**Hand-over after the visit to the vocational training agency**

The agency equips technical colleges with welding cells and buys by open tender. It wants a six-axis arc welding robot with wire feeder, torch and power source, 400 sets a year for three years. The controller cabinet is a separate lot; it gives 400 V three-phase and 24 V.

What they need:
- Reach 1,411 mm from the waist axis to the wrist centre; payload 5 kg at the tool flange, torch included.
- Speeds of 154°/s at waist and shoulder, 228°/s at the elbow, and 343, 384 and 720°/s at the wrist's roll, bend and twist.
- Waist swing of at least 280°, and return to a taught point within 0.1 mm.
- Welding at 350 A with 1.2 mm wire.
- No more than 180 kg without wire and power source, because the colleges have only light hoists.
- Drives and electrics to IP54: the shops are indoors, with grinding dust, spatter and splashes.

Students will drive it into things. A knocked torch must stop the robot and go back to the same tool point. The arm must not sink when the power fails. Staff change wire without tools, and there is no floor space for a separate wire stand.

Because it is a tender, consumables and tools must fit any supplier's: tool flange ISO 9409-1-40-4-M6, Euro central torch connector, 15 kg spools to EN ISO 544 S300. The floors already have four M12 anchor points on a 260 mm circle, on a pad 350 mm square.

Price decides the award. We need a works cost under €19,000 a set and tooling under €80,000 in all.

We have turning, milling, grinding, hobbing, sheet metal, welding and painting in house. Our suppliers cover castings of every kind, forgings, extrusions, mouldings, hardening, circuit boards and standard drives.

The designer's answer:

**What the arm has to hold up**

1. **Worst pose.** The shoulder works hardest with the link level and the arm reaching out. Stretched level, with estimated masses for link, arm, feeder, wrist and payload, that is 9.81 × (12×0.3 + 25×0.6 + 11×0.54 + 5×1.2 + 5×1.4) ≈ 370 N·m. With the forearm tipped down, the feeder on top of it comes forward too, and the load nears 400 N·m. I rate the shoulder at 465 N·m, with 1300 at peak. The 65 N·m left must still carry the pack, conduit and torch hose, which have to be weighed.
2. **Lengths.** The shoulder stands 180 mm ahead of the waist axis, the link is 600 mm long, and elbow to wrist centre is √(620² + 120²) = 631 mm. Together they give 1,411 mm.

**Where wire, feeder and motors ride**

3. **Feeder on the arm, spool on the column.** A feeder close to the torch keeps the wire's pushed length short. A full spool beside it would add 16 × 9.81 × 0.54 ≈ 85 N·m, more than the shoulder's rating leaves in the worst pose. On the column it loads only the waist, takes no floor space, and sits low enough to change by hand.
4. **Wrist motors behind the elbow.** Three 1.6 kg motors at the wrist would add about 37 N·m at the shoulder, and each is 150 mm long, too bulky for corner welds. Behind the elbow they partly balance the forearm. The price is three concentric shafts: 8 mm solid, 18 mm tube and 28 mm tube.
5. **Torch hose outside the wrist.** A 32 mm hose through the wrist would need larger, hollow gears in the wrist. The cost limit rules that out. The outside hose restricts wrist travel; how far has to be tried, and the axes' limits set to it.

**Structure within 180 kg and €80,000 of tooling**

6. **Castings.** Column, link, arm and wrist are A356 aluminium. The same link walls in iron would weigh about 12 kg more and add 35 N·m at the shoulder. Dies for these large hollow shapes would not fit the tooling budget, so they are sand cast over cores, with draft and 3 mm of machining stock. They stay as cast, at 85 MPa yield. The base loads no drive, so it is ductile iron.
7. **One-sided link.** The reducers' main bearings take the tilt, so no second arm is needed, and the left side is free for motors. The link is a closed box with walls of about 8 mm.
8. **Link joints.** Fifteen M8 screws at 17 kN, with friction 0.15, hold 17 × 0.15 × (9×54 + 6×40) ≈ 1850 N·m against 1300. Their heads alone would press the casting with about 246 MPa, so a steel ring spreads the load. The elbow's M6 screws at 8 kN hold 640 N·m against 412.

**Torque and speed, axis by axis**

9. Motor torques are before gear losses.
   - **Waist:** 4.8 N·m × 109.45 = 525, rated 420. Reaching 154°/s in 0.3 s with about 49 kg·m² takes 440 N·m, under the 1100 peak.
   - **Shoulder:** 4.8 × 121 = 581, rated 465; 3,110 rpm.
   - **Elbow:** 2.4 × 105 = 252, rated 167. Wrist and payload need about 69, or 90 with the arm and feeder tipped forward. 3,990 rpm.
   - **Roll:** 0.8 × 1.5 × 50 = 60, rated 39; the payload needs about 12. 4,290 rpm.
   - **Bend:** rated 21; the payload needs about 12. 5,920 rpm.
   - **Twist:** 0.8 × 50 = 40, rated 16; a load 100 mm off axis needs 5. 6,000 rpm, which is the motor's limit.
10. **Reducers.** 0.1 mm at full reach is only 15 seconds of arc. Cycloidal reducers carry the three main axes, and strain wave gears the wrist.
11. **Hollow waist.** The harness must pass the turning joint. The motor therefore stands beside the axis and drives a hollow reducer through 22 and 74 teeth.
12. **Bevel gears.** Straight teeth of module 1.5 are milled in house, crowned, hardened and polished. Spiral teeth would run quieter at 9.4 m/s, but need machines that we lack. Handbooks keep straight ones to about 5 m/s: if noise or wear proves too high in trials, spiral pairs must be bought.

**Surviving students**

13. **Torch.** A bought collision sensor opens the stop circuit. Dowels locate adapter, sensor, holder and torch, so the tool point is found again.
14. **Power loss.** Every motor has a holding brake. The shoulder's gives 9 × 121 = 1089 N·m against about 400.
15. **End stops.** At the waist, two buffers meet a steel dog at ±157.5°. Peak torque gives 1100 / 0.175 = 6.3 kN there, taken by dowels. A full-speed crash costs a set of buffers, and the dog or the elbow's stop pin. That castings and reducers survive it isn't shown: ½ × 49 × 2.69² ≈ 177 J at the waist must be checked against the buffers.

**Cables, hoses and dirt**

16. Six cables, 37 mm across together, rise through a 50 mm sleeve in the waist. Those for the arm continue in a 38 mm conduit outside the link. Its bow at the elbow is 530 mm long, of which the stretched arm takes 505.
17. The welding pack runs inside the link, where a saddle carries its weight. Its current lead is 70 mm².
18. Lip seals, O-rings, gaskets and plugged ports close the drives and the junction box.

**Making 400 sets a year**

- Base, column, link, arm, junction box and wrist castings: sand cast, then milled; small holes in jigs.
- Shafts, A4 housing, sleeves and flanges: turned. Waist gears: hobbed, case hardened and ground.
- Drum halves: laser cut and rolled. Feeder case and brackets: laser cut and bent, with bend radii of one thickness.
- Motor plate and torch holder: milled from plate.
- Bought: servos, reducers, bearings, belts, coupling, clamps, wire drive, sensor, torch, spool holder, and power source with cooler.

**Assembly and service**

1. Press the cable sleeve into the base and fit the stop dog.
2. Build the column with its two reducers and motors on the bench, then screw it to the base from below.
3. Add floor plate, junction box, drum halves and buffer block.
4. Fit the link with its dowel and pressure ring.
5. Build the wrist with its long shafts. Slide it into the arm, lay the two endless belts over the shafts' free ends, and close with the motor plate and motors.
6. Mount the arm, torch, feeder and spool. Draw in the harness, grease, test the brakes, and master each axis.

For service, the drum halves come off with the robot standing, which also gives access to the floor anchors. Capped ports show the motor belts. The feeder door has a hand latch.

**Check against the brief**

- **Reach 1,411 mm:** met.
- **Payload 5 kg:** met at rest by the torques above, if the hoses fit the shoulder's last 65 N·m, with the load's centre within 100 mm of the flange and of its axis; torch, sensor and holder take about 3 kg of it and, though centred a little further out, load the wrist less. Fast wrist moves are to be tested.
- **Speeds:** met one axis at a time, with 3,990 of 4,500 rpm at the elbow and 6,000 of 6,000 at the twist. The twist has no speed in reserve when roll or bend turns with it, and must then slow by up to 2%.
- **Waist swing 280°:** missed. The axis travels 310°, but from about −110° on the hanging welding pack runs against the junction box, which leaves less than 280°. The buffer block must move 30° round the column toward the link, for −100° to 185°, or 285°; whether pack and harness follow that far has to be tried.
- **Return within 0.1 mm:** to be tested. The waist gears' 0.2 mm of play is worth 0.12 mm at full reach, so points should be approached from one side, as ISO 9283 does when it measures the return. That takes up the reducer's own play too.
- **350 A, 1.2 mm wire:** source, torch and connector are rated for it; duty to be tested.
- **180 kg:** 158 kg by estimate; to be weighed.
- **IP54:** missed at the feeder, whose case has 1 mm gaps and only keeps spatter off the wire drive and gas valve; to be tested on the robot's drives and junction box. The wire drive's motor and the valve must be bought to IP54 themselves, with sealed plugs, which may cost more.
- **Torch knock:** stop and return to be tested.
- **Power failure:** the static load is held; stopping from speed is to be tested.
- **Wire change without tools, no floor stand:** met, with a hand nut, snap-on lid and latch.
- **Flange, torch connector, spool:** met.
- **Supply:** motors and brakes suit 400 V and 24 V, but the six inverters must stand in the cabinet; the agency has to confirm that its lot includes them.
- **Floor:** anchors and pad are met: the M12 anchors fit their circle, and the foot takes about 318 mm of the 350. But the welding pack and the controller's cables come up from a duct under the floor, which the colleges must still provide. The anchors' pull in an emergency stop has to be worked out and put to the agency.
- **€19,000 and €80,000:** not costed; both, and our hours for 400 sets a year, must be worked out before we bid. The outside hose, sand castings and sheet-metal feeder serve them.

Other weak spots: straight bevels may be noisy, and milled casting edges and the drum's cut edges need deburring by hand. The spool's lid passes the power source by only about 5 mm, which could crush someone between them. The source must stand outside the cell's fence, since the arm reaches well past the spool and students work at the source's panel; this takes floor space and a longer welding pack. None of the changes asked for here is in the model that follows, and the places of source and buffer block and the feeder's IP54 units must be settled before it is released.

design.py (build123d, millimetres) builds the pieces and their assembly, and ends with product, the parts list, where each made piece names the folder of its shop programs. Its other words: bodies: what moves as one, the first standing still; joins: how the copies of a body hold; joints: a tree, each at 0 in the pose drawn; stops: copies that meet at the end of a range; couples: gears, screws, belts and cables; cables: drawn only; order: each copy with the way it comes from, and how far; show: about six seconds of the product at work; stands: false if it is held, hung or bolted down; mounted: what a wall, door or bench holds; beside: lies by the product; yearly: how many are made in a year; spec: the ratings, loads, sizes and flows of such a product; drives: what moves each axis; tools: tool points with their payload; tolerances: datums, sizes and fits that matter, by piece. Part 1 of 6:

FILE: design.py
"""Six-axis arc welding robot, 5 kg payload and 1411 mm reach, with wire feeder, torch and power source."""

import math
from bisect import bisect
from functools import cache
from itertools import accumulate
from typing import NamedTuple

from build123d import *


# ---------------------------------------------------------------- axes
PLATE_T = 15  # floor plate: its M16 threads strip at 120 kN, and the bolts are tightened to 70
SHOULDER_X, SHOULDER_Z = 180, 400  # A2 from the foot
LINK = 600  # A2 to A3
FOREARM_Z, FOREARM = 120, 620  # A3 to the forearm's axis, and along it to the wrist centre
HAND = 115  # wrist centre to the tool flange
# Angles as drawn and their limits; 0 is the link upright, the forearm level and the wrist straight.
POSE = {"A1": -55, "A2": -25, "A3": 20.5, "A4": 0, "A5": 74, "A6": 0}
LIMITS = {"A1": (-155, 155), "A2": (-90, 155), "A3": (-105, 68), "A4": (-350, 350), "A5": (-130, 130), "A6": (-350, 350)}

# The frame of each link: x forward, y to the robot's left, z up.
BASE = Pos(0, 0, PLATE_T)
COLUMN = BASE * Rot(0, 0, POSE["A1"])
UPPER = COLUMN * Pos(SHOULDER_X, 0, SHOULDER_Z) * Rot(0, POSE["A2"], 0)
ARM = UPPER * Pos(0, 0, LINK) * Rot(0, POSE["A3"], 0)
WRIST = ARM * Pos(FOREARM, 0, FOREARM_Z) * Rot(POSE["A4"], 0, 0)
SWING = WRIST * Rot(0, POSE["A5"], 0)
TOOL = SWING * Pos(HAND, 0, 0) * Rot(POSE["A6"], 0, 0)

FRONT, BACK, LEFT, RIGHT, UP, DOWN = (1, 0, 0), (-1, 0, 0), (0, 1, 0), (0, -1, 0), (0, 0, 1), (0, 0, -1)
LOW, HIGH = (Align.CENTER, Align.CENTER, Align.MIN), (Align.CENTER, Align.CENTER, Align.MAX)

# ---------------------------------------------------------------- shop standards
STOCK = 3  # machining stock on castings
DRAFT = 2  # degrees
LEAD_IN = 0.4  # chamfer on seats, spigots and shaft ends
TIGHT, EASY = 0.01, 0.02  # a shaft over its size in a bearing, and under it in a hub
PRESS, SLIP = 0.02, 0.03  # a dowel's reamed hole under its size, and over it
SNUG = 0.008  # a ball bearing's seat under its size: M7
CLOSE_SEAT = "H6"  # in the wrist's warm aluminium, for steel that its press fit alone holds
PITCH = {3: 0.5, 4: 0.7, 5: 0.8, 6: 1, 8: 1.25, 10: 1.5, 12: 1.75, 16: 2}
TAP_DRILL = {3: 2.5, 4: 3.3, 5: 4.2, 6: 5, 8: 6.8, 10: 8.5, 12: 10.2, 16: 14}
CLEAR = {3: 3.4, 4: 4.5, 5: 5.5, 6: 6.6, 8: 9, 10: 11, 12: 13.5, 16: 18}
HEAD = {3: 5.5, 4: 7, 5: 8.5, 6: 10, 8: 13, 10: 16, 12: 18}  # ISO 4762


# ---------------------------------------------------------------- sketches and machined features
def facing(at, way):
    """The plane through a point that looks along way. Its x is the frame's x, or the frame's y where it looks along x."""
    way = Vector(way).normalized()
    across = Vector(0, 1, 0) if abs(way.X) > 0.99 else Vector(1, 0, 0)
    return Plane(at, across - way * across.dot(way), way)


def place(at, way=UP, turn=0):
    """Puts a piece's origin at a point, with its z along way."""
    return facing(at, way).location * Rot(0, 0, turn)


def polar(r, angle):
    return r * math.cos(math.radians(angle)), r * math.sin(math.radians(angle))


def spread(count, start=0):
    return [start + 360 * k / count for k in range(count)]


def circle(at, way, d, angles):
    """Points on a bolt circle. The angles are the same seen from either side, so that both pieces of a joint agree."""
    plane = facing(at, [abs(v) for v in way])
    return [tuple(plane.from_local_coords(polar(d / 2, a))) for a in angles]


def shifted(points, way, by):
    return [tuple(Vector(p) + Vector(way) * by) for p in points]


def outline(corners, plane=Plane.XY):
    """A closed sketch through corners (u, v), or (u, v, radius) where they are rounded."""
    with BuildSketch() as sketch:
        Polygon(*[c[:2] for c in corners], align=None)
        for u, v, radius in (c for c in corners if len(c) > 2):
            fillet(sketch.vertices().sort_by_distance((u, v, 0))[0], radius)
    face = sketch.sketch.face()
    return plane * (face if face.normal_at().Z > 0 else -face)


def plate(w, h, radius=0, plane=Plane.XY):
    corner = (radius,) if radius else ()
    return outline([(u * w / 2, v * h / 2, *corner) for u, v in ((-1, -1), (1, -1), (1, 1), (-1, 1))], plane)


def spun(corners, at=(0, 0, 0), way=UP, angle=360, mode=Mode.ADD):
    """Revolves the half section (r, z) about an axis."""
    plane = facing(at, way)
    revolve(outline(corners, Plane(at, plane.x_dir, -plane.y_dir)), Axis(at, way), angle, mode=mode)


def rod(d, at, way, length, mode=Mode.ADD):
    with Locations(facing(at, way)):
        Cylinder(d / 2, length, align=LOW, mode=mode)


def tube(d, bore, z0, z1, mode=Mode.ADD):
    """A plain ring about z."""
    spun([(bore / 2, z0), (d / 2, z0), (d / 2, z1), (bore / 2, z1)], mode=mode)


def block(x, y, z, mode=Mode.ADD):
    """A box between two values of each coordinate."""
    with Locations((sum(x) / 2, sum(y) / 2, sum(z) / 2)):
        Box(abs(x[1] - x[0]), abs(y[1] - y[0]), abs(z[1] - z[0]), mode=mode)


def hexagon(af, z0, z1, mode=Mode.ADD):
    """A hexagon about z, with its flats toward y."""
    extrude(outline([polar(af / math.sqrt(3), a) for a in spread(6)], Plane.XY.offset(z0)), z1 - z0, mode=mode)


def turned(outside, inside=(), edge=LEAD_IN):
    """The half section of a turned piece from its steps (diameter, from z, to z), with the outer corners chamfered."""
    ends = lambda steps: [(d / 2, z) for d, z0, z1 in steps for z in (z0, z1)]
    points = ends(outside) + (ends(inside) or [(0, outside[0][1]), (0, outside[-1][2])])[::-1]
    corners = []
    for before, point, after in zip(points[-1:] + points, points, points[1:] + points[:1]):
        back, on = Vector(before) - Vector(point), Vector(after) - Vector(point)
        if point[0] and on.cross(back).Z > 0 and abs(on.normalized().dot(back.normalized())) < 0.1:
            size = min(edge, 0.3 * back.length, 0.3 * on.length)
            corners += [tuple(Vector(point) + side.normalized() * size)[:2] for side in (back, on)]
        else:
            corners.append(point)
    return corners


class Flat(NamedTuple):
    """A milled face of w by h about a point."""
    at: tuple
    way: tuple
    w: float
    h: float
    stock: float = STOCK

    def cutters(self):
        return [Solid.extrude(plate(self.w, self.h, 0, facing(self.at, self.way)), Vector(self.way) * (self.stock + 1))]


class Bore(NamedTuple):
    """A round pocket under a point. fit: a bored seat with a lead-in. cast: the hole that is there before."""
    at: tuple
    way: tuple
    d: float
    depth: float
    fit: bool = False
    cast: float = 0

    def cutters(self):
        r, lead = self.d / 2, 0.5 if self.fit else 0
        mouth = [(r, -lead), (r + lead, 0)] if lead else [(r, 0)]
        return revolved([(0, -self.depth), (r, -self.depth), *mouth, (0, 0)], [self.at], self.way)


class Spots(NamedTuple):
    """Spot faces under several points."""
    at: list
    way: tuple
    d: float
    depth: float

    def cutters(self):
        return revolved([(0, -self.depth), (self.d / 2, -self.depth), (self.d / 2, 1), (0, 1)], self.at, self.way)


class Holes(NamedTuple):
    """Drilled holes under points. tap: the depth of a thread of size d. seat: a counterbore (d, depth).
    above: metal that stands over the points. ream: reamed to its grade. fine: the thread's pitch, where it isn't the coarse one."""
    at: list
    way: tuple
    d: float
    depth: float
    tap: float = 0
    seat: tuple = ()
    above: float = 0
    ream: bool = False
    grade: str = "H7"
    fine: float = 0

    def pitch(self):
        return self.fine or PITCH[self.d]

    def tap_drill(self):
        return self.d - self.fine if self.fine else TAP_DRILL[self.d]

    def cutters(self):
        core = (self.tap_drill() if self.tap else self.d) / 2
        steps = [(0, -self.depth - 0.6 * core), (core, -self.depth)]
        if self.tap:
            steps += [(core, -self.tap)] * (self.tap < self.depth) + [(self.d / 2, -self.tap)]
        if self.seat:
            steps += [(self.d / 2, -self.seat[1]), (self.seat[0] / 2, -self.seat[1])]
        return revolved([*steps, (steps[-1][0], self.above), (0, self.above)], self.at, self.way)

    def threads(self):
        """The threads of these holes, as product lists them."""
        return [{"male": False, "d": self.d, "pitch": self.pitch(), "from": a, "to": b} for a, b in zip(self.at, shifted(self.at, self.way, -self.tap))]

    def seats(self):
        """Where the heads of the screws in these holes bear."""
        return [place(p, self.way) for p in shifted(self.at, self.way, -self.seat[1] if self.seat else 0)]


def tapped(points, way, size, depth, above=0):
    """Blind threads, drilled three pitches deeper."""
    return Holes(points, way, size, depth + 3 * PITCH[size], depth, above=above)


def gauge(points, way):
    """Mastering holes. Those of an axis's two links are parallel and in one plane at its zero, and only there do the gauge's ground pins enter them:
    to 0.2 degrees, where one motor turn is 3 or more. The resolver's angle at zero is stored on the board"""
    return Holes(points, way, 4, 7, above=2, ream=True)


def radial(r, angle, z, *size, **words):
    """A hole toward the z axis."""
    return Holes([(*polar(r, angle), z)], (*polar(1, angle), 0), *size, **words)


def revolved(corners, points, way):
    solid = Solid.revolve(outline(corners, Plane.XZ), 360, Axis.Z)
    return [solid.moved(place(p, way)) for p in points]


def cut(*features):
    """Takes flats, bores and holes out of the part that is being built."""
    for feature in features:
        add(feature.cutters(), mode=Mode.SUBTRACT)


def oval(plane, u0, u1, h, n):
    """A link's section: u0 to u1 wide on the mould's parting, h to each side of it, with draft. n: 2 is an ellipse, 6 nearly square."""
    middle, half, lean, edges = (u0 + u1) / 2, (u1 - u0) / 2, math.tan(math.radians(DRAFT)) * h * min(n - 2, 1), []
    turns = [k * math.pi / 400 for k in range(401)]
    rise = [abs(math.sin(t)) ** (2 / n) if 0 < k < 400 else 0 for k, t in enumerate(turns)]
    for high in (h, -h):
        fine = [Vector(middle + (half - lean * r) * math.copysign(abs(math.cos(t)) ** (2 / n), math.cos(t)), high * r) for t, r in zip(turns, rise)]
        run = [0, *accumulate((b - a).length for a, b in zip(fine, fine[1:]))]
        spots = [(bisect(run, s := run[-1] * k / 12) - 1, s) for k in range(1, 12)]
        points = [fine[0], *(fine[i] + (fine[i + 1] - fine[i]) * ((s - run[i]) / (run[i + 1] - run[i])) for i, s in spots), fine[-1]]
        ways = [Vector(-lean, way * high).normalized() * (run[-1] / 12) for way in (1, -1)]
        edges.append(Edge.make_spline(points, ways, parameters=list(range(13)), scale=False))
    return plane * Face(Wire(edges))


def even(rows, count):
    """Rows at even steps of their first value, on curves that pass through the given rows and never overshoot them."""
    rates = [[(v - u) / (b[0] - a[0]) for u, v in zip(a, b)] for a, b in zip(rows, rows[1:])]
    slopes = [rates[0], *([2 * p * q / (p + q) if p * q > 0 else 0 for p, q in zip(a, b)] for a, b in zip(rates, rates[1:])), rates[-1]]
    out = []
    for i in range(count):
        s = rows[0][0] + (rows[-1][0] - rows[0][0]) * i / (count - 1)
        k = min(bisect([r[0] for r in rows], s), len(rows) - 1) - 1
        h = rows[k + 1][0] - rows[k][0]
        t = (s - rows[k][0]) / h
        out.append([(1 + 2 * t) * (1 - t) ** 2 * a + t * (1 - t) ** 2 * h * p + t * t * (3 - 2 * t) * b + t * t * (t - 1) * h * q
                    for a, b, p, q in zip(rows[k], rows[k + 1], slopes[k], slopes[k + 1])])
    return out


def rib(corners, parting, y0, y1, edge=0):
    """A cast wall from y0 to y1 with the side view corners (x, z), drafted both ways from the mould's parting."""
    with BuildPart() as wall:
        for y in (y0, y1):
            if y != parting:
                face = outline(corners, Plane.XZ.offset(-parting))
                extrude(face if y < parting else -face, abs(y - parting), taper=DRAFT)
        if edge:
            fillet([e for f in wall.faces().filter_by(Plane.XZ) if abs(f.center().Y - parting) > 0.01 for e in f.edges()], edge)
    return wall.part


# ---------------------------------------------------------------- bought drives (catalogue sizes
class Servo(NamedTuple):
    """z = 0 is the flange's face, the shaft points to +z and the plugs to -y."""
    name: str
    square: float
    length: float
    pilot: float
    bolt_circle: float
    bolt: int
    flange: float
    shaft: float
    shaft_length: float
    kilos: float
    hole: float  # for its flange's screws

    def plugs(self):
        """Where the power plug and the resolver plug sit."""
        y = -self.square / 2 - 18
        if self.square < 70:
            return [place((x, y, 15 - 0.8 * self.length)) for x in (-15, 15)]
        return [place((-15, y, -share * self.length), BACK) for share in (0.62, 0.88)]

    def bolts(self, at, way):
        return circle(at, way, self.bolt_circle, spread(4, 45))


DOWEL_ANGLE, DOWEL_DEPTH = 54, 3  # in a carrier's face, between two groups of screws; its hole is so much deeper than wide


class Cycloid(NamedTuple):
    """z = 0 is the carrier's output face, and the motor lies toward +z."""
    name: str
    carrier: float
    pilot: float
    flange: float
    flange_z: tuple
    length: float
    bore: float
    bolt_circle: float
    bolt_angles: list
    bolt: int
    output: tuple  # (bolt circle, angles within each of three groups)
    output_bolt: int
    grams: tuple  # case, O-ring, main bearing, carrier, disc, crank, input gear
    dowel: tuple = ()  # d, length and circle of the one in the carrier's face. It slips in by hand, so that no press bears on the gear, and the pressure ring keeps it in
    pin_holes: tuple = ()  # the angles of the spare holes in the flange

    def dowel_at(self, at, way):
        return circle(at, way, self.dowel[2], [DOWEL_ANGLE])[0]

    def flange_bolts(self, at, way):
        return circle(at, way, self.bolt_circle, self.bolt_angles)

    def output_bolts(self, at, way):
        return [p for d, angles in self.output for p in circle(at, way, d, [g + a for g in spread(3, 90) for a in angles])]


BIG_SERVO = Servo("AC servo motor 400 V 1.5 kW 4.8 N m, 4500 rpm at most, with 24 V holding brake 9 N m, resolver and PTC thermal protector", 116, 205, 95, 130, 8, 12, 22, 55, 7.4, 9)
ELBOW_SERVO = Servo("AC servo motor 400 V 750 W 2.4 N m, 4500 rpm at most, with 24 V holding brake 4 N m, resolver and PTC thermal protector", 86, 176, 70, 100, 6, 10, 16, 40, 3.8, 6.6)
WRIST_SERVO = Servo("AC servo motor 400 V 400 W 0.8 N m, 6000 rpm at most, with 24 V holding brake 1.3 N m, resolver and PTC thermal protector", 64, 150, 50, 70, 4, 8, 14, 32, 1.6, 5.5)
A1_GEAR = Cycloid("hollow cycloidal reducer size 50, 32.54:1, 490 N m", 146, 182, 222, (25, 47), 68, 66, 204, spread(8, 22.5), 10, ((116, (-20, 0, 20)),), 10, (5600, 3, 165, 4000, 900, 105, 310))
A2_GEAR = Cycloid("cycloidal reducer size 60, 121:1, 600 N m", 135, 160, 190, (16, 40), 64, 40, 175, spread(16, 11.25), 8, ((108, (-17, 0, 17)), (80, (-11, 11))), 8, (3150, 2, 150, 3500, 820, 170, 280),
                  (10, 28, 112), [a for start in (22.5, 67.5, 112.5) for a in spread(2, start)])
A3_GEAR = Cycloid("cycloidal reducer size 20, 105:1, 167 N m", 105, 123, 145, (16, 36), 55, 32, 134, spread(16, 11.25), 6, ((80, (-17, 0, 17)), (58, (-11, 11))), 6, (1350, 2, 120, 1800, 400, 95, 250), (8, 24, 82))
PILOT = 4  # how deep a carrier or a motor's spigot sits in its recess
GREASE_PLUG = 8
FACE_RINGS, CORD, GLAND = {"A1": 84, "A2": 56, "A3": 40}, 2, 1.6  # the O-ring under each carrier: its bore, its cord and its recess
GASKET_T, GASKET_GAP = 1, 0.8  # flat gaskets, free and squeezed


# ---------------------------------------------------------------- base
FOOT, FOOT_T, FOOT_CORNER = 304, 22, 30
ANCHOR = 128  # the four M16 bolts from the axis
STEP_AT, STEP_D, STEP_Z = 142, 78, 14  # round them the foot's corners are stepped down
DRUM_D, DRUM_T, DRUM_TOP = 318, 1.5, 216
A1_Z = 155  # the A1 reducer's carrier stands here
TOWER_D, TOWER_WALL = (212, 176), 9  # at the foot and at the top
SLEEVE_D, SLEEVE_BORE = 58, 50
DUCT_X, DUCT_Z, DUCT_D, DUCT_W = -141, 117, 40, 100  # the harness's way from the junction box into the tower
TAB_R, TAB_Z = DRUM_D / 2 - DRUM_T - 0.25, 11  # the drum's screws: one on each side, and one in front that holds both halves
TOWER_TOP = A1_Z + PILOT
HORN, HORN_TOP = (-129, 28, 50), 197  # the horn that carries the A1 stop: its middle, its thickness and its width
STOP_BOLTS, STOP_PINS = ([(DUCT_X, v * 11, z) for v in (-1, 1)] for z in (186, 168))
FLOOR_ANCHORS = circle((0, 0, 0), UP, 260, spread(4, 45))  # the floor's M12 anchors go in through the foot, with the drum off
DRAIN_ANGLE, DRAIN_Z = 30, A1_Z - 9  # A1's grease goes in at the column, down through the reducer, and out here
BASE_DRAIN = radial(90, DRAIN_ANGLE, DRAIN_Z, GREASE_PLUG, 54, 14, above=1)
GAUGE_Y = 14
BASE_GAUGE = gauge([(TAB_R, GAUGE_Y, TAB_Z)], FRONT)

ANCHOR_SEAT = STEP_Z - 2
ANCHORS = [(u * ANCHOR, v * ANCHOR, ANCHOR_SEAT) for u in (-1, 1) for v in (-1, 1)]
FOOT_PINS = [(v * 94, v * 138, 0) for v in (1, -1)]  # two dowels find the floor plate again, the second in a slot
FOOT_SLOT, FOOT_SLOT_WAY = (12, 8 + SLIP, 12), Vector(FOOT_PINS[0]).normalized()  # length, width, depth
ANCHOR_HOLES = Holes(shifted(ANCHORS, DOWN, ANCHOR_SEAT), DOWN, CLEAR[16], STEP_Z + 1)
ANCHOR_SEATS = Spots(shifted(ANCHORS, UP, 3), UP, 33, 3)
CARRIER_HOLES = Holes(A1_GEAR.output_bolts((0, 0, A1_Z - 19), UP), DOWN, CLEAR[10], 27, seat=(18, 2), above=1)
DUCT_BOLTS = [(DUCT_X, v * 37, DUCT_Z + w * 21) for v in (-1, 1) for w in (-1, 1)]
DRUM_BOLTS = [tapped(shifted([(0, 0, TAB_Z)], way, TAB_R), way, 6, 12) for way in (RIGHT, LEFT, FRONT)]
BASE_CUTS = {
    "sole": [Flat((0, 0, 0), DOWN, DRUM_D + 10, DRUM_D + 10), CARRIER_HOLES, ANCHOR_HOLES, Holes(FOOT_PINS, DOWN, 8 + SLIP, FOOT_T + 3, ream=True),
             Holes(FLOOR_ANCHORS, DOWN, 22, FOOT_T + 2)],
    "top": [Flat((0, 0, TOWER_TOP), UP, TOWER_D[1] + 6, TOWER_D[1] + 8), Bore((0, 0, TOWER_TOP), UP, A1_GEAR.carrier, PILOT, True, SLEEVE_D - 12),
            Bore((0, 0, A1_Z), UP, FACE_RINGS["A1"] + 2 * CORD, GLAND, cast=SLEEVE_D - 12), Bore((0, 0, A1_Z - GLAND), UP, SLEEVE_D, 19.5, True, SLEEVE_D - 12), ANCHOR_SEATS,
            Holes([(*polar(37, DRAIN_ANGLE), A1_Z - GLAND)], UP, 6, A1_Z - GLAND - DRAIN_Z)],
    "duct": [Flat((DUCT_X, 0, DUCT_Z + 24), BACK, DUCT_W + 28, 124, 6), tapped(DUCT_BOLTS, BACK, 6, 12), Holes(STOP_BOLTS, BACK, 10, 31, 29), Holes(STOP_PINS, BACK, 10 - PRESS, 17, ream=True)],
}
TAB_FLATS = [Flat((0, v * (TAB_R + 8), FOOT_T + 1), DOWN, 90, 16, FOOT_T + 1) for v in (-1, 1)]
FRONT_FLAT = Flat((TAB_R + 8, 0, FOOT_T + 1), DOWN, 16, 90, FOOT_T + 1)


@cache
def base_skin():
    """The base as moulded: a square foot under a tower, with a boss and a horn at the rear."""
    low, top, (r0, r1) = -STOCK, TOWER_TOP + STOCK, (d / 2 for d in TOWER_D)
    with BuildPart() as base:
        extrude(plate(FOOT + 2, FOOT + 2, FOOT_CORNER, Plane.XY.offset(low)), FOOT_T + STOCK, taper=DRAFT)
        spun([(0, low), (DRUM_D / 2 + 1.5, low), (DRUM_D / 2 + 0.5, FOOT_T), (r0, FOOT_T, 10), (r1, top), (0, top)])
        for u in (-1, 1):
            for v in (-1, 1):
                spun([(0, STEP_Z), (STEP_D / 2 - 0.5, STEP_Z, 2), (STEP_D / 2, FOOT_T + 1), (0, FOOT_T + 1)], (u * STEP_AT, v * STEP_AT, 0), mode=Mode.SUBTRACT)
        extrude(plate(90, DUCT_W + 12, 8, Plane((DUCT_X + 40, 0, FOOT_T - 1))), A1_Z - FOOT_T - 1, taper=1)
        extrude(plate(*HORN[1:], 5, Plane((HORN[0], 0, A1_Z - 4))), HORN_TOP - A1_Z + 4, taper=1)
    return base.part


@cache
def base_core():
    """The tower's hollow, open below, with the duct and the sleeve's hole; it ends in three prints."""
    r0, r1 = (d / 2 - TOWER_WALL + 3 for d in TOWER_D)
    with BuildPart() as core:
        spun([(0, -STOCK - 30), (r0 - 1, -STOCK - 30), (r0, -STOCK), (r1, A1_Z - 19, 8), (SLEEVE_D / 2 - 4, A1_Z - 19), (SLEEVE_D / 2 - 6, TOWER_TOP + 30), (0, TOWER_TOP + 30)])
        extrude(plate(80, DUCT_W - 14, 10, Plane((DUCT_X + 47, 0, -STOCK))), DUCT_Z - 32, taper=1)
        rod(DUCT_D, (DUCT_X - STOCK, 0, DUCT_Z), FRONT, 90)
    return core.part


def make_base():
    with BuildPart() as base:
        add(base_skin())
        add(base_core(), mode=Mode.SUBTRACT)
        for features in BASE_CUTS.values():
            cut(*features)
        cut(*TAB_FLATS, FRONT_FLAT, *DRUM_BOLTS, BASE_DRAIN, BASE_GAUGE)
        with BuildSketch(Plane(FOOT_PINS[1], FOOT_SLOT_WAY, UP)):
            SlotOverall(*FOOT_SLOT[:2])
        extrude(amount=FOOT_SLOT[2], mode=Mode.SUBTRACT)
    return base.part


# ---------------------------------------------------------------- rotating column
DISC_D, DISC_Z = 324, (222, 262)
A1_SEAT = A1_Z + A1_GEAR.flange_z[1]  # the column stands on the reducer's flange
A1_MODULE, A1_TEETH, A1_FACE = 2, (22, 74), (231, 249)  # pinion and centre gear
A1_MOTOR = (0, A1_MODULE * sum(A1_TEETH) / 2, 290)
CENTRE_BEARING, CENTRE_BEARING_Z = (70, 90, 10), 252  # 6814
SLEEVE_SEAL, SLEEVE_SEAL_Z = (SLEEVE_D, 72, 8), 264
A2_Y = -110  # the A2 reducer's output face
A2_SEAT, A2_MOTOR_Y = A2_Y + A2_GEAR.flange_z[1], -12
A2_SEAL, SEAL_DEPTH = (36, 52, 7), {"A2": 12, "A3": 9}  # on the input gears
A2_ROOM = [(71.5, -38, 3), (57, -38, 3), (53, -32, 3), (23, -32)]  # the floor of the reducer's grease room, with a ring that keeps the motor's threads blind
COLLAR_D, COLLAR_Y, COLLAR_BORE, NECK_D = 212, (-30, 36), 178, 195
HUMP, HUMP_Y = [(-124, 246), (-72, 350, 70), (96, 430), (190, 380), (150, 283, 12), (158, 246)], (-68, 30)  # side view
HUMP_ROOM, HUMP_ROOM_Y = [(-100, 277, 6), (-64, 342, 58), (64, 402, 10), (88, 344, 40), (136, 298, 6), (137, 277, 5)], (-59, 22)
TABLE_ROOM = [(132, 236, 5), (132, 253, 5), (82, 261, 5)]  # the table is hollow
SKIRT = [(250, -116, 146, -112, 70), (270, -106, 142, -91, 48), (290, -94, 140, -73, 32), (322, -76, 138, -62, 20)]  # z, rear, front, right side, corner
WINDOW, WINDOW_PLACE = (64, 40, 18), place((-62, HUMP_ROOM_Y[0], 308), RIGHT, 58)  # the harness's way out
LEAD_HOLE, LEAD_HOLE_D = (82, 296), 30  # the A2 motor's leads leave on the left
LUG_X, LUG_W = 186, 92  # the lug that carries the A1 buffers
SPOOL_Y = 156  # the face that the spool bracket is screwed to
CLAMP_PAD, CLAMP_BOLT = (-36, -162, 270), 27  # carries the conduit's first clamp; its screws from its middle
A2_STOP, A2_STOP_Y = [(110, 222), (182, 222), (164, 266, 5), (143, 266, 5), (152, 241, 4), (110, 241)], -105  # the link's buffer meets this pad 2 degrees past A2's forward limit
A2_REAR_STOP = [(24, 255), (66, 255), (61, 326, 4), (29, 326, 4)]  # and its rear buffer this rib, 2 degrees past the other limit
EYE = (SHOULDER_X, 3, SHOULDER_Z + COLLAR_D / 2 + 1)


def shoulder(y):
    return SHOULDER_X, y, SHOULDER_Z


BUFFER_X = LUG_X - 11
LUG_HOLES = tapped([(BUFFER_X, v * 36, DISC_Z[0]) for v in (-1, 1)], DOWN, 8, 18)
LUG_PINS = Holes([(BUFFER_X, v * 14, DISC_Z[0]) for v in (-1, 1)], DOWN, 10 - PRESS, 17, ream=True)  # they take the blow, not the screws
COLUMN_GAUGES = [gauge([(LUG_X - 0.5, v * GAUGE_Y, 244) for v in (-1, 1)], FRONT), gauge([(SHOULDER_X + NECK_D / 2, A2_SEAT + 8, SHOULDER_Z)], FRONT)]  # A1 and A2
SPOOL_BOLTS = [(u * 45, SPOOL_Y, z) for u in (-1, 1) for z in (238, 266)]
CLAMP_PAD_BOLTS = [(*CLAMP_PAD[:2], CLAMP_PAD[2] + w * CLAMP_BOLT) for w in (-1, 1)]
EARTH_Y = -84
EARTH_STUDS = tapped([(x, EARTH_Y, 294) for x in (-14, 10)], RIGHT, 6, 8)
COLUMN_PLUGS = [Holes([(SHOULDER_X + polar(NECK_D / 2, a)[0], -42, SHOULDER_Z + polar(NECK_D / 2, a)[1])], (polar(1, a)[0], 0, polar(1, a)[1]), GREASE_PLUG, 30, 14, above=1) for a in (45, -45)]
COLUMN_PLUGS += [radial(DISC_D / 2, 150, 244, GREASE_PLUG, 34, 14, above=1)]  # A1's grease inlet
COLUMN_CUTS = {
    "waist": [Flat((0, 0, A1_SEAT), DOWN, A1_GEAR.flange + 20, A1_GEAR.flange + 20), Bore((0, 0, A1_SEAT), DOWN, A1_GEAR.pilot, 18, True, A1_GEAR.pilot - 8),
              Bore((0, 0, CENTRE_BEARING_Z - 1), DOWN, CENTRE_BEARING[1] - SNUG, CENTRE_BEARING[2] + 1, True, 54),
              Bore((0, 0, CENTRE_BEARING_Z + CENTRE_BEARING[2]), DOWN, 82, 1.5, cast=54), Bore((0, 0, SLEEVE_SEAL_Z - 0.5), DOWN, SLEEVE_SEAL[1], SLEEVE_SEAL[2] + 0.5, True, 54),
              Bore((0, 0, SLEEVE_SEAL_Z + SLEEVE_SEAL[2]), DOWN, SLEEVE_D + 4, 7, cast=54),
              tapped(A1_GEAR.flange_bolts((0, 0, A1_SEAT), UP), DOWN, 10, 22), Flat((BUFFER_X, 0, DISC_Z[0]), DOWN, 50, 130, 4), LUG_HOLES, LUG_PINS],
    "A1 motor": [Flat((0, A1_MOTOR[1] + 6, A1_MOTOR[2]), UP, 134, BIG_SERVO.square + 14, 8), Bore(A1_MOTOR, UP, BIG_SERVO.pilot, PILOT, True), Bore(shifted([A1_MOTOR], DOWN, PILOT)[0], UP, 52, A1_MOTOR[2] - PILOT - A1_FACE[0] + 3),
                 tapped(BIG_SERVO.bolts(A1_MOTOR, UP), UP, 8, 16), Spots(shifted([EYE], UP, STOCK), UP, 34, STOCK), Holes([EYE], UP, 12, 26, 23)],
    "A2 reducer": [Bore(shoulder(A2_SEAT - 8), RIGHT, NECK_D + 1, 8, cast=A2_GEAR.pilot - 8), Bore(shoulder(A2_SEAT), RIGHT, A2_GEAR.pilot, 20, True, A2_GEAR.pilot - 8),
                   tapped(A2_GEAR.flange_bolts(shoulder(A2_SEAT), LEFT), RIGHT, 8, 18), Flat(CLAMP_PAD, RIGHT, 36, 84), tapped(CLAMP_PAD_BOLTS, RIGHT, 6, 13)],
    "A2 motor": [Bore(shoulder(A2_MOTOR_Y + STOCK), LEFT, COLLAR_BORE - 14, STOCK, cast=44), Bore(shoulder(A2_MOTOR_Y), LEFT, BIG_SERVO.pilot, PILOT, True, 44),
                 Bore(shoulder(A2_MOTOR_Y - PILOT), LEFT, A2_SEAL[1], SEAL_DEPTH["A2"], True, 44), tapped(BIG_SERVO.bolts(shoulder(A2_MOTOR_Y), LEFT), LEFT, 8, 15.5),
                 Flat((0, SPOOL_Y, 250), LEFT, 130, 90, 7), tapped(SPOOL_BOLTS, LEFT, 8, 18)],
}


@cache
def column_skin():
    """The column as moulded: a round table, a hollow backbone, and the shoulder's barrel. The mould parts at y = 0."""
    r, (z0, z1), spigot, (y0, y1) = DISC_D / 2, DISC_Z, A1_GEAR.flange / 2 + 6, COLLAR_Y
    with BuildPart() as column:
        spun([(0, A1_SEAT - STOCK), (spigot, A1_SEAT - STOCK), (spigot + 1, z0 - 9, 5), (r, z0), (r, z1 - 5, 14), (100, z1 + 8, 120), (0, z1 + 10)])
        add(rib(HUMP, 0, *HUMP_Y, edge=9))
        loft([outline([(x0, y0, r), (x1, y0, r), (x1, 0), (x0, 0)], Plane.XY.offset(z)) for z, x0, x1, y0, r in SKIRT])
        spun([(0, A2_SEAT - STOCK), (NECK_D / 2 - 0.5, A2_SEAT - STOCK), (NECK_D / 2 + 0.5, y0, 1.5), (COLLAR_D / 2 - 1, y0, 5), (COLLAR_D / 2, 0), (COLLAR_D / 2 - 2, y1, 8), (0, y1)], shoulder(0), LEFT)
        add(rib([(120, z0 - 2), (LUG_X, z0 - 2), (LUG_X, z1 - 6, 12), (140, z1 + 2), (120, z1 + 2)], 0, -LUG_W / 2, LUG_W / 2, edge=7))
        add(rib(A2_STOP, 0, A2_STOP_Y, 0))
        add(rib(A2_REAR_STOP, -60, A2_STOP_Y, -60, edge=3))
        add(rib([(-66, z0 + 1), (66, z0 + 1), (66, A1_MOTOR[2] + 8, 6), (-66, A1_MOTOR[2] + 8, 6)], 0, 0, SPOOL_Y + STOCK))
        extrude(outline([(CLAMP_PAD[1] - STOCK, z0 + 9), (-110, z0 + 9), (-110, z1 + 4), (-142, CLAMP_PAD[2] + 37, 6), (CLAMP_PAD[1] - STOCK, CLAMP_PAD[2] + 37)], Plane.YZ.offset(CLAMP_PAD[0])), 12, both=True)
        add(rib([(-28, 262), (22, 262), (22, 305, 6), (-28, 305, 6)], -60, EARTH_Y, -60))
        spun([(0, -12), (17, -12), (15, STOCK), (0, STOCK)], EYE)
    return column.part


@cache
def column_cores():
    """The gear room with the backbone's hollow and its window; and the two pockets of the barrel."""
    with BuildPart() as waist:
        r, roof = A1_GEAR.pilot / 2 - STOCK, CENTRE_BEARING_Z - 1
        spun([(0, A1_SEAT - 40), (r, A1_SEAT - 40), (r, A1_SEAT + 18), (80, A1_SEAT + 24), (80, TABLE_ROOM[0][1], 3), *TABLE_ROOM, (70, roof, 3), (28, roof), (28, 290), (0, 290)])
        extrude(Pos(0, A1_MOTOR[1] + 5, TABLE_ROOM[0][1] + 2) * plate(70, 80, 12), A1_MOTOR[2] - 14 - TABLE_ROOM[0][1])
        extrude(outline(HUMP_ROOM, Plane.XZ.offset(-HUMP_ROOM_Y[1])), HUMP_ROOM_Y[1] - HUMP_ROOM_Y[0])
        extrude(WINDOW_PLACE * Pos(0, 0, -10) * plate(*WINDOW), 55, taper=1)
        rod(LEAD_HOLE_D, (LEAD_HOLE[0], 0, LEAD_HOLE[1]), LEFT, HUMP_Y[1] + 25)
    with BuildPart() as barrel:
        seat, floor = A2_GEAR.pilot / 2 - STOCK, A2_MOTOR_Y + STOCK
        spun([(0, A2_SEAT - 35), (seat - 1, A2_SEAT - 35), (seat, A2_SEAT + 20), (72, A2_SEAT + 24), *A2_ROOM, (23, floor), (COLLAR_BORE / 2, floor, 5),
              (COLLAR_BORE / 2, COLLAR_Y[1]), (COLLAR_BORE / 2 - 1, COLLAR_Y[1] + 30), (0, COLLAR_Y[1] + 30)], shoulder(0), LEFT)
    return waist.part, barrel.part


def make_column():
    with BuildPart() as column:
        add(column_skin())
        add(column_cores(), mode=Mode.SUBTRACT)
        for features in COLUMN_CUTS.values():
            cut(*features)
        cut(EARTH_STUDS, *COLUMN_PLUGS, *COLUMN_GAUGES)
    return column.part


# ---------------------------------------------------------------- link arm (z along it)
LINK_CROWN = 10  # how far its outer face is crowned
LINK_ROWS = [(0, 79, -108, -184), (50, 76, -109, -192), (130, 66, -114, -209), (220, 56, -119, -220), (320, 51, -121, -224), (420, 50, -118, -213),
             (510, 55, -112, -184), (570, 60, -108, -160), (600, 60, -108, -156)]  # z, half width, inner face, outer face
LINK_ROOM = [(46, 44, -132, -182), (120, 58, -123, -198), (220, 48, -127, -212), (320, 43, -129, -216), (420, 42, -126, -205), (510, 45, -120, -176), (570, 33, -118, -153)]
A3_Y = -98  # the A3 reducer's output face
LINK_ENDS = [(0, A2_GEAR, A2_Y, 16, 67), (LINK, A3_GEAR, A3_Y, 14, 50)]  # z, reducer, its face, the floor's thickness, the pocket's radius
POCKET_PRINT = 125  # from a pocket's floor to the end of its core
RIM_ROUND, LIP_ROUND = 3, 2.5  # the pockets' edges, outside and inside, over which the welding pack runs
# Steel rings spread the screws' force over the casting, at under 80 MPa. At 17 kN a screw A2's joint holds 1850 N m by friction, and at 8 kN A3's holds 640.
PRESSURE_RINGS = {"A2": (126, 60, 8), "A3": (92, 44, 6)}  # d, bore, thickness
PACK_D, PACK_PAD, PACK_BOLT = 40, (0, -130, 103), 30  # a saddle on this pad, inside the link, carries the welding pack
LINK_CLAMPS, LINK_CLAMP_Y = (290, 352), -226
LINK_LUGS = [(137, -52, 52), (505, -30, 46)]  # z, and x of both ends: each carries two buffers, for A2 and for A3
BUFFER_Y = -94
LINK_BOLTS = [Holes(gear.output_bolts((0, y, z), LEFT), LEFT, CLEAR[gear.output_bolt], floor + 1) for z, gear, y, floor, _ in LINK_ENDS]
# Each carrier centres the link, so its dowel stands in a radial slot: middle, direction, length, width, depth
LINK_SLOTS = [(at, (Vector(at) - Vector(0, y, z)).normalized(), gear.dowel[0] + 2, gear.dowel[0] + SLIP, floor + 1)
              for z, gear, y, floor, _ in LINK_ENDS for at in [gear.dowel_at((0, y, z), LEFT)]]
PACK_HOLES = Holes([(u * PACK_BOLT, PACK_PAD[1] + 18, PACK_PAD[2]) for u in (-1, 1)], LEFT, CLEAR[6], 19, seat=(11, 8), above=2)
PAD_THREADS = tapped([(u * 31, LINK_CLAMP_Y, sum(LINK_CLAMPS) / 2) for u in (-1, 1)], RIGHT, 4, 8)  # for the user's own leads
LINK_CLAMP_BOLTS = [(u * CLAMP_BOLT, LINK_CLAMP_Y, z) for z in LINK_CLAMPS for u in (-1, 1)]
LINK_BUFFERS = [tapped([(x, BUFFER_Y, z)], way, 6, 12) for z, x0, x1 in LINK_LUGS for x, way in ((x1, FRONT), (x0, BACK))]
LINK_PLUGS = [Holes([(0, y - floor, z)], RIGHT, GREASE_PLUG, floor + 4, floor + 1.5) for z, _, y, floor, _ in LINK_ENDS]  # the reducers' grease comes out at their middles
LINK_GAUGES = [gauge([(LINK_ROWS[0][1], -122, 0)], FRONT), gauge([(-LINK_ROWS[-1][1], -122, LINK)], BACK)]  # A2 and A3
LINK_CUTS = {
    "inner": [f for z, gear, y, _, r in LINK_ENDS for f in (Flat((0, y + PILOT, z), LEFT, 2 * r + 30, 2 * r + 26), Bore((0, y + PILOT, z), LEFT, gear.carrier, PILOT, True))]
    + [Bore((0, y, z), LEFT, FACE_RINGS[axis] + 2 * CORD, GLAND) for axis, (z, _, y, _, _) in zip(("A2", "A3"), LINK_ENDS)] + [*LINK_BOLTS, PACK_HOLES],
    "outer": [*(Bore((0, y - floor - STOCK, z), RIGHT, 2 * r - 7, STOCK) for z, _, y, floor, r in LINK_ENDS),
              Flat((0, LINK_CLAMP_Y, sum(LINK_CLAMPS) / 2), RIGHT, 80, 100), Holes(LINK_CLAMP_BOLTS, RIGHT, 6, 22, 20), PAD_THREADS, *LINK_PLUGS],
}


def link_section(z, w, inner, outer, half=False):
    """A closed box section: a crowned outer face, and an inner face with draft to both sides."""
    right = [(w, inner - 0.03 * w, 7), (w, outer + LINK_CROWN, 9)]
    left = [(-u, v, r) for u, v, r in right[::-1]]
    section = outline([(0, inner), *right, (0, outer - LINK_CROWN * 0.4, 0.4 * w * w / LINK_CROWN), *left], Plane.XY.offset(z))
    return section & Pos(w, (inner + outer) / 2, z) * plate(2 * w, 300) if half else section


def boss(corners, x0, x1):
    """A lug with the section (y, z) on the mould's parting, and draft to both sides."""
    section = outline(corners, Plane.YZ)
    extrude(section, x1, taper=1)
    extrude(-section, -x0, taper=1)


@cache
def link_skin():
    """The link as moulded. The mould parts at x = 0."""
    with BuildPart() as link:
        loft([link_section(*row) for row in even(LINK_ROWS, 13)])
        for (z, w, inner, outer), (_, _, y, _, _), way in zip((LINK_ROWS[0], LINK_ROWS[-1]), LINK_ENDS, (LEFT, RIGHT)):
            revolve(link_section(z, w, inner, outer, True).face(), Axis((0, 0, z), way), 180)
            rod(2 * w - 5, (0, inner - 12, z), LEFT, y + PILOT + STOCK - inner + 12)
        for z, x0, x1 in LINK_LUGS:
            boss([(BUFFER_Y - 28, z - 17), (BUFFER_Y + 12, z - 12, 9), (BUFFER_Y + 12, z + 12, 9), (BUFFER_Y - 28, z + 17)], x0, x1)
        low, high = LINK_CLAMPS[0] - 13, LINK_CLAMPS[1] + 13
        boss([(LINK_CLAMP_Y + y, z) for y, z in ((-STOCK, low), (16, low), (16, high), (-STOCK, high))], -CLAMP_BOLT - 10, CLAMP_BOLT + 10)
    return link.part


@cache
def link_core():
    """The hollow, and the two pockets through which the bolts are reached; these end in prints."""
    with BuildPart() as core:
        loft([link_section(*row) for row in even(LINK_ROOM, 11)])
        extrude(place(PACK_PAD, LEFT) * plate(2 * PACK_BOLT + 20, 24, 4), 12, taper=-10, mode=Mode.SUBTRACT)
        for (z, _, y, floor, r), away in zip(LINK_ENDS, (DOWN, UP)):
            pocket = Plane((0, y - floor - STOCK, z), away, Vector(away).cross(Vector(RIGHT)))
            revolve(outline([(0, 0), (r - 1, 0, 3), (r + 1, POCKET_PRINT), (0, POCKET_PRINT)], pocket), Axis(pocket.origin, RIGHT))
    return core.part


def pocket_edges(link, end):
    """The rim of a pocket, and the lip where the hollow opens into it."""
    z, _, y, floor, r = end
    on_wall = lambda edge: all(abs(math.hypot(p.X, p.Z - z) - r) < 1.2 for p in (edge @ 0, edge @ 0.5, edge @ 1))
    edges = link.edges().filter_by(GeomType.LINE, reverse=True).filter_by(on_wall).filter_by(lambda edge: (edge @ 0.5).Y < y - floor - 12)
    loops = Wire.combine(edges).sort_by(SortBy.LENGTH, reverse=True)
    return [[edge for edge in edges if loop.distance_to(edge @ 0.5) < 0.01] for loop in loops]


@cache
def link_casting():
    with BuildPart() as link:
        add(link_skin())
        add(link_core(), mode=Mode.SUBTRACT)
        for end in LINK_ENDS:
            rim, lip = pocket_edges(link, end)
            fillet(rim, RIM_ROUND)
            fillet(lip, LIP_ROUND)
    return link.part


def make_link_arm():
    with BuildPart() as link:
        add(link_casting())
        for features in LINK_CUTS.values():
            cut(*features)
        cut(*LINK_BUFFERS, *LINK_GAUGES)
        for at, way, length, width, depth in LINK_SLOTS:
            with BuildSketch(Plane(at, way, RIGHT)):
                SlotOverall(length, width)
            extrude(amount=depth, mode=Mode.SUBTRACT)
    return link.part


def ring_holes(axis):
    gear, t = REDUCERS[axis][0], PRESSURE_RINGS[axis][2]
    return Holes(gear.output_bolts((0, 0, t), UP), UP, CLEAR[gear.output_bolt], t + 1)


def make_pressure_ring(axis):
    d, bore, t = PRESSURE_RINGS[axis]
    with BuildPart() as ring:
        tube(d, bore, 0, t)
        cut(ring_holes(axis))
    return ring.part


# ---------------------------------------------------------------- arm (origin on A3)
ARM_REAR, ARM_FRONT = -103, 353
ARM_ROWS = [(ARM_REAR - STOCK, 74, 166, 102, 5), (-60, 72, 174, 98, 4), (0, 68, 180, 80, 3), (70, 68, 177, 60, 2.4), (140, 70, 171, 51, 2.1), (205, 71, 169, 49, 2),
            (270, 66, 174, 54, 2), (320, 59, 181, 61, 2), (345, 58, 182, 62, 2)]  # x, bottom, top, half width, fullness
ARM_ROOM = [(ARM_REAR - 45, 88, 152, 91, 6), (ARM_REAR + 10, 88, 152, 91, 6), (-55, 83, 163, 88, 4), (0, 80, 171, 71, 3), (70, 78, 169, 52, 2.4), (140, 78, 163, 43, 2.1),
            (205, 79, 161, 41, 2), (290, 81, 159, 39, 2), (ARM_FRONT + 45, 81, 159, 39, 2)]
FOREARM_D, FOREARM_FLANGE, FOREARM_PILOT = 128, 13, 88
SCALLOP_X, SCALLOP_R, SCALLOP_RIB = 294, 49, 11  # the four pockets for the flange's screws
A3_SEAT, A3_MOTOR_Y, BARREL_D = A3_Y + A3_GEAR.flange_z[1], 20, 149
A3_SEAL = (28, 42, 7)
FEEDER_PADS, PAD_Z = (-42, 108), 186
A3_STOP, STOP_PIN = (114.5, A3_SEAT, 37), (20, 70, 32)  # d, length, and how deep it sits: A3's peak torque bends it with 140 MPa
A3_REAR_STOP, A3_REAR_STOP_Y = [(-96, 76.5), (-58, 65), (-58, 108), (-96, 108)], -97  # the pad for the link's rear buffer
ARM_WEB = [(-70, 0), (-76, 62, 20), (-90, 84), (150, 90), (162, 70), (162, 28, 8), (86, 12, 20), (62, -30)]


def forearm(x):
    return x, 0, FOREARM_Z


FOREARM_HOLES = Holes(circle(forearm(ARM_FRONT), FRONT, 112, [q + a for q in spread(4, 45) for a in (-15, 15)]), FRONT, CLEAR[6], FOREARM_FLANGE + 1)
REAR_BOLTS = [(ARM_REAR, y, FOREARM_Z + w * 38.5) for w in (-1, 1) for y in (-62, 12 * w, 62)]
REAR_PINS = [(ARM_REAR, y, FOREARM_Z + w * 38.5) for y, w in ((-12, 1), (34, -1))]
PAD_BOLTS = [(x, v * 22, PAD_Z) for x in FEEDER_PADS for v in (-1, 1)]
ARM_CLAMP_BOLTS = [(x, A3_SEAT, 56) for x in (126, 146)]
ARM_EARTH = tapped([(98, A3_SEAT, 68)], RIGHT, 6, 8)
BELT_PORT, BELT_CAP_Z = 32, 159  # over each motor belt a capped hole, through which it is lifted onto the motor's pulley, plucked and looked at
BELT_PORTS = [(ARM_REAR + 22, v * 31, 172) for v in (-1, 1)]
ARM_VENT = Holes([(-86, -102, FOREARM_Z)], RIGHT, 6, 17, 15, seat=(12, 2.5))  # the screw that closes the belt room's test hole
ARM_GAUGE = gauge([(-BARREL_D / 2, A3_SEAT + 10, 0)], BACK)
ARM_PLUGS = [Holes([(polar(BARREL_D / 2, a)[0], -22, polar(BARREL_D / 2, a)[1])], (polar(1, a)[0], 0, polar(1, a)[1]), GREASE_PLUG, 26, 13, above=1) for a in (-90, -160)]
ARM_CUTS = {
    "A3 reducer": [Bore((0, A3_SEAT - 38, 0), RIGHT, BARREL_D + 3, 38, cast=A3_GEAR.pilot - 8), Bore((0, A3_SEAT, 0), RIGHT, A3_GEAR.pilot, 16, True, A3_GEAR.pilot - 8),
                   Bore((118, A3_SEAT - STOCK, 48), RIGHT, 124, STOCK), tapped(A3_GEAR.flange_bolts((0, A3_SEAT, 0), LEFT), RIGHT, 6, 14), tapped(ARM_CLAMP_BOLTS, RIGHT, 6, 12),
                   Bore(A3_STOP, RIGHT, STOP_PIN[0] - 2 * PRESS, STOP_PIN[2] + 1, True), ARM_EARTH, ARM_VENT],
    "A3 motor": [Bore((0, A3_MOTOR_Y + STOCK, 0), LEFT, 122, STOCK, cast=34), Bore((0, A3_MOTOR_Y, 0), LEFT, ELBOW_SERVO.pilot, PILOT, True, 34),
                 Bore((0, A3_MOTOR_Y - PILOT, 0), LEFT, A3_SEAL[1], SEAL_DEPTH["A3"], True, 34), tapped(ELBOW_SERVO.bolts((0, A3_MOTOR_Y, 0), LEFT), LEFT, 6, 12)],
    "front": [Flat(forearm(ARM_FRONT), FRONT, FOREARM_D + 4, FOREARM_D + 4), Bore(forearm(ARM_FRONT), FRONT, FOREARM_PILOT, 6, True, 76), FOREARM_HOLES],
    "rear": [Flat(forearm(ARM_REAR), BACK, 210, 96), tapped(REAR_BOLTS, BACK, 5, 11), Holes(REAR_PINS, BACK, 5 - PRESS, 9, ream=True)],
    "pads": [*(Flat((x, 0, PAD_Z), UP, 36, 80) for x in FEEDER_PADS), tapped(PAD_BOLTS, UP, 6, 11), *(Bore(at, UP, BELT_PORT, 24) for at in BELT_PORTS)],
}


def arm_section(x, z0, z1, half, n):
    return oval(Plane((x, 0, 0), UP, BACK), z0, z1, half, n)

@cache
def arm_skin():
    """The arm as moulded: a tube that widens for three motors, over the elbow's barrel. The mould parts at y = 0."""
    with BuildPart() as scallops:
        spun([(SCALLOP_R + 14, SCALLOP_X - 8), (SCALLOP_R, SCALLOP_X + 4, 8), (SCALLOP_R, ARM_FRONT - FOREARM_FLANGE), (70, ARM_FRONT - FOREARM_FLANGE), (70, SCALLOP_X - 8)], forearm(0), FRONT)
        with Locations(forearm(SCALLOP_X)):
            Box(200, 200, 2 * SCALLOP_RIB, mode=Mode.SUBTRACT)
            Box(200, 2 * SCALLOP_RIB, 200, mode=Mode.SUBTRACT)
    with BuildPart() as arm:
        loft([arm_section(*row) for row in even(ARM_ROWS, 19)])
        add(scallops.part, mode=Mode.SUBTRACT)
        rod(FOREARM_D, forearm(ARM_FRONT - FOREARM_FLANGE), FRONT, FOREARM_FLANGE + STOCK)
        spun([(0, A3_SEAT - STOCK), (BARREL_D / 2 - 1, A3_SEAT - STOCK), (BARREL_D / 2 + 0.5, 0), (BARREL_D / 2, 8, 20), (BARREL_D / 2 - 8, A3_MOTOR_Y + STOCK, 5), (0, A3_MOTOR_Y + STOCK)], way=LEFT)
        add(rib(ARM_WEB, 0, A3_SEAT - STOCK, 12))
        add(rib(A3_REAR_STOP, 0, A3_REAR_STOP_Y, 0, edge=3))
        for x in FEEDER_PADS:
            add(rib([(x - 16, 160), (x + 16, 160), (x + 15, PAD_Z + STOCK + 1), (x - 15, PAD_Z + STOCK + 1)], 0, -33, 33))
    return arm.part


@cache
def arm_cores():
    """The tube's bore, with a print at each end; and the barrel's."""
    with BuildPart() as tube:
        loft([arm_section(*row) for row in even(ARM_ROOM, 21)])
    with BuildPart() as barrel:
        seat = A3_GEAR.pilot / 2 - STOCK
        spun([(0, A3_SEAT - 35), (seat - 1, A3_SEAT - 35), (seat, A3_SEAT + 16), (57, A3_SEAT + 20), (56, 0, 6), (18, 0), (17, A3_MOTOR_Y + 30), (0, A3_MOTOR_Y + 30)], way=LEFT)
    return tube.part, barrel.part


def make_arm():
    with BuildPart() as arm:
        add(arm_skin())
        add(arm_cores(), mode=Mode.SUBTRACT)
        for features in ARM_CUTS.values():
            cut(*features)
        cut(*ARM_PLUGS, ARM_GAUGE)
    return arm.part


# ---------------------------------------------------------------- wrist housing (origin at the wrist centre)
WRIST_REAR, WRIST_FLANGE, WRIST_FLANGE_D = -203, 9, 124
WRIST_ROWS = [(-196, -49, 49, 49, 2), (-172, -49, 50, 50, 2.05), (-146, -50, 54, 57, 2.1), (-118, -50, 57, 51, 2.6), (-92, -50, 58, 43, 3.5),
              (-60, -50, 58, 36, 6), (-30, -50, 58, 36, 7), (0, -50, 58, 38, 7)]  # x, right side, left side, half height, fullness
NOSE = [(-66, 16), (-80, 25), (-102, 47), (-112, 62)]  # the body between the fork's arms, which the swing body passes at 130 degrees
FORK = (-38, 45.5)
COVER_Y, POCKET_Y, COVER_R = -52, -41, 43
COVER_SIDE = [(-163, 45, 7), (-76, 35, 150), (0, COVER_R + 0.3)]  # half of the cover's outline; it ends round at the wrist centre
COVER_BOLTS = [(x, COVER_Y, w * z) for x, z in ((-154, 36), (-91, 31), (-5, 36)) for w in (-1, 1)] + [(36, COVER_Y, 0)]
CROSS_X = {"A5": -141, "A6": -99}  # the two bevel pairs
IDLERS, IDLER_D, IDLER_THROW = {"A5": (-118, -15.5), "A6": (-54, 13.4)}, 22, 1.5  # x and z of the rollers that tension the wrist belts, each on an eccentric
IDLER_BOLTS = [(x + IDLER_THROW, POCKET_Y, z) for x, z in IDLERS.values()]
SLEEVE_OD, GEAR_WAY, SLEEVE_Z = 35, 33, (20, 41)  # a bevel sleeve's seat, the way in for its gear, and its ends from the cone's apex
A4_CIRCLE, CENTRING_D = 110, 60
A5_Y = (22, 44)  # the A5 gear lies between the swing body and the fork
FORK_BEARING_Y = -41
FORK_PILOT, FORK_CAP_Y = 20, 56.5  # the left arm is reamed in line with the right arm's bearing seat, for the cap that centres the A5 gear
WRIST_HOLES = Holes(circle((WRIST_REAR, 0, 0), FRONT, A4_CIRCLE, spread(12, 15)), BACK, CLEAR[4], WRIST_FLANGE + 1)
FORK_HOLES = Holes(circle((0, 59, 0), LEFT, 42, [q + a for q in spread(4, 45) for a in (-13, 13)]), LEFT, CLEAR[4], 19, seat=(8, 6), above=1)
WRIST_CUTS = {
    "rear": [Flat((WRIST_REAR, 0, 0), BACK, WRIST_FLANGE_D + 4, WRIST_FLANGE_D + 4), Bore((WRIST_REAR, 0, 0), BACK, CENTRING_D, 6, True, 38), WRIST_HOLES],
    "cover": [Flat((-62, COVER_Y, 0), RIGHT, 212, 92), *(Bore((x, POCKET_Y, 0), RIGHT, SLEEVE_OD, -POCKET_Y - SLEEVE_Z[0], True) for x in CROSS_X.values()),
              *(Bore((x, -SLEEVE_Z[0], 0), RIGHT, GEAR_WAY, 12) for x in CROSS_X.values()),
              Bore((0, POCKET_Y, 0), RIGHT, 37 - SNUG, 7, True), Bore((0, POCKET_Y + 7, 0), RIGHT, SLEEVE_OD + 0.6, 2), tapped(COVER_BOLTS, RIGHT, 4, 8.5),
              tapped(IDLER_BOLTS[:1], RIGHT, 4, 11), tapped(IDLER_BOLTS[1:], RIGHT, 4, 7.5), Holes([(0, A5_Y[1] - 2, 0)], RIGHT, FORK_PILOT, 20, ream=True, grade=CLOSE_SEAT)],
    "fork": [FORK_HOLES, Bore((0, FORK_CAP_Y + 3.5, 0), LEFT, 28, 3.5, cast=FORK_PILOT)],
}
NOSE_BEARING_X = -78
NOSE_CUTS = [Holes([(NOSE[0][0], 0, 0)], FRONT, 13, 18, above=1), Bore((NOSE[0][0] + 1, 0, 0), FRONT, 16, NOSE[0][0] - NOSE_BEARING_X - 4.5, cast=13),
             Bore((NOSE_BEARING_X + 5.5, 0, 0), FRONT, 15 - SNUG, 5.5, cast=13)]
BUMPER = (10, 9, 6)  # the two A5 stops in the nose's flanks: d, length, and how deep they sit. The swing body meets them at 131 degrees
BUMPER_HOLES = [Holes([(-85.5, 0, w * 30.5)], (0.5 ** 0.5, 0, w * 0.5 ** 0.5), BUMPER[0], BUMPER[2], above=1) for w in (-1, 1)]
WRIST_PLUGS = [Holes([(-109, 0, 53)], UP, GREASE_PLUG, 36, 14, above=1), Holes([(-120, 0, -51)], DOWN, GREASE_PLUG, 34, 14, above=1)]  # grease in and out
HUB_KEY_ANGLE = -47  # a plugged hole for the key of the A6 hub pulley's set screw
HUB_KEY_HOLE = Holes([(polar(COVER_R, HUB_KEY_ANGLE)[0], -46.5, polar(COVER_R, HUB_KEY_ANGLE)[1])], (polar(1, HUB_KEY_ANGLE)[0], 0, polar(1, HUB_KEY_ANGLE)[1]), 5, 15, 8, above=1)
WRIST_JIG = [*BUMPER_HOLES, *WRIST_PLUGS, HUB_KEY_HOLE, gauge([(WRIST_REAR + WRIST_FLANGE / 2, 0, WRIST_FLANGE_D / 2)], UP), gauge([(0, 51, -39)], DOWN)]  # the last two for A4 and A5
FORK_SEAT = Flat((0, A5_Y[1] - 8, -30), UP, 64, 16, 60)
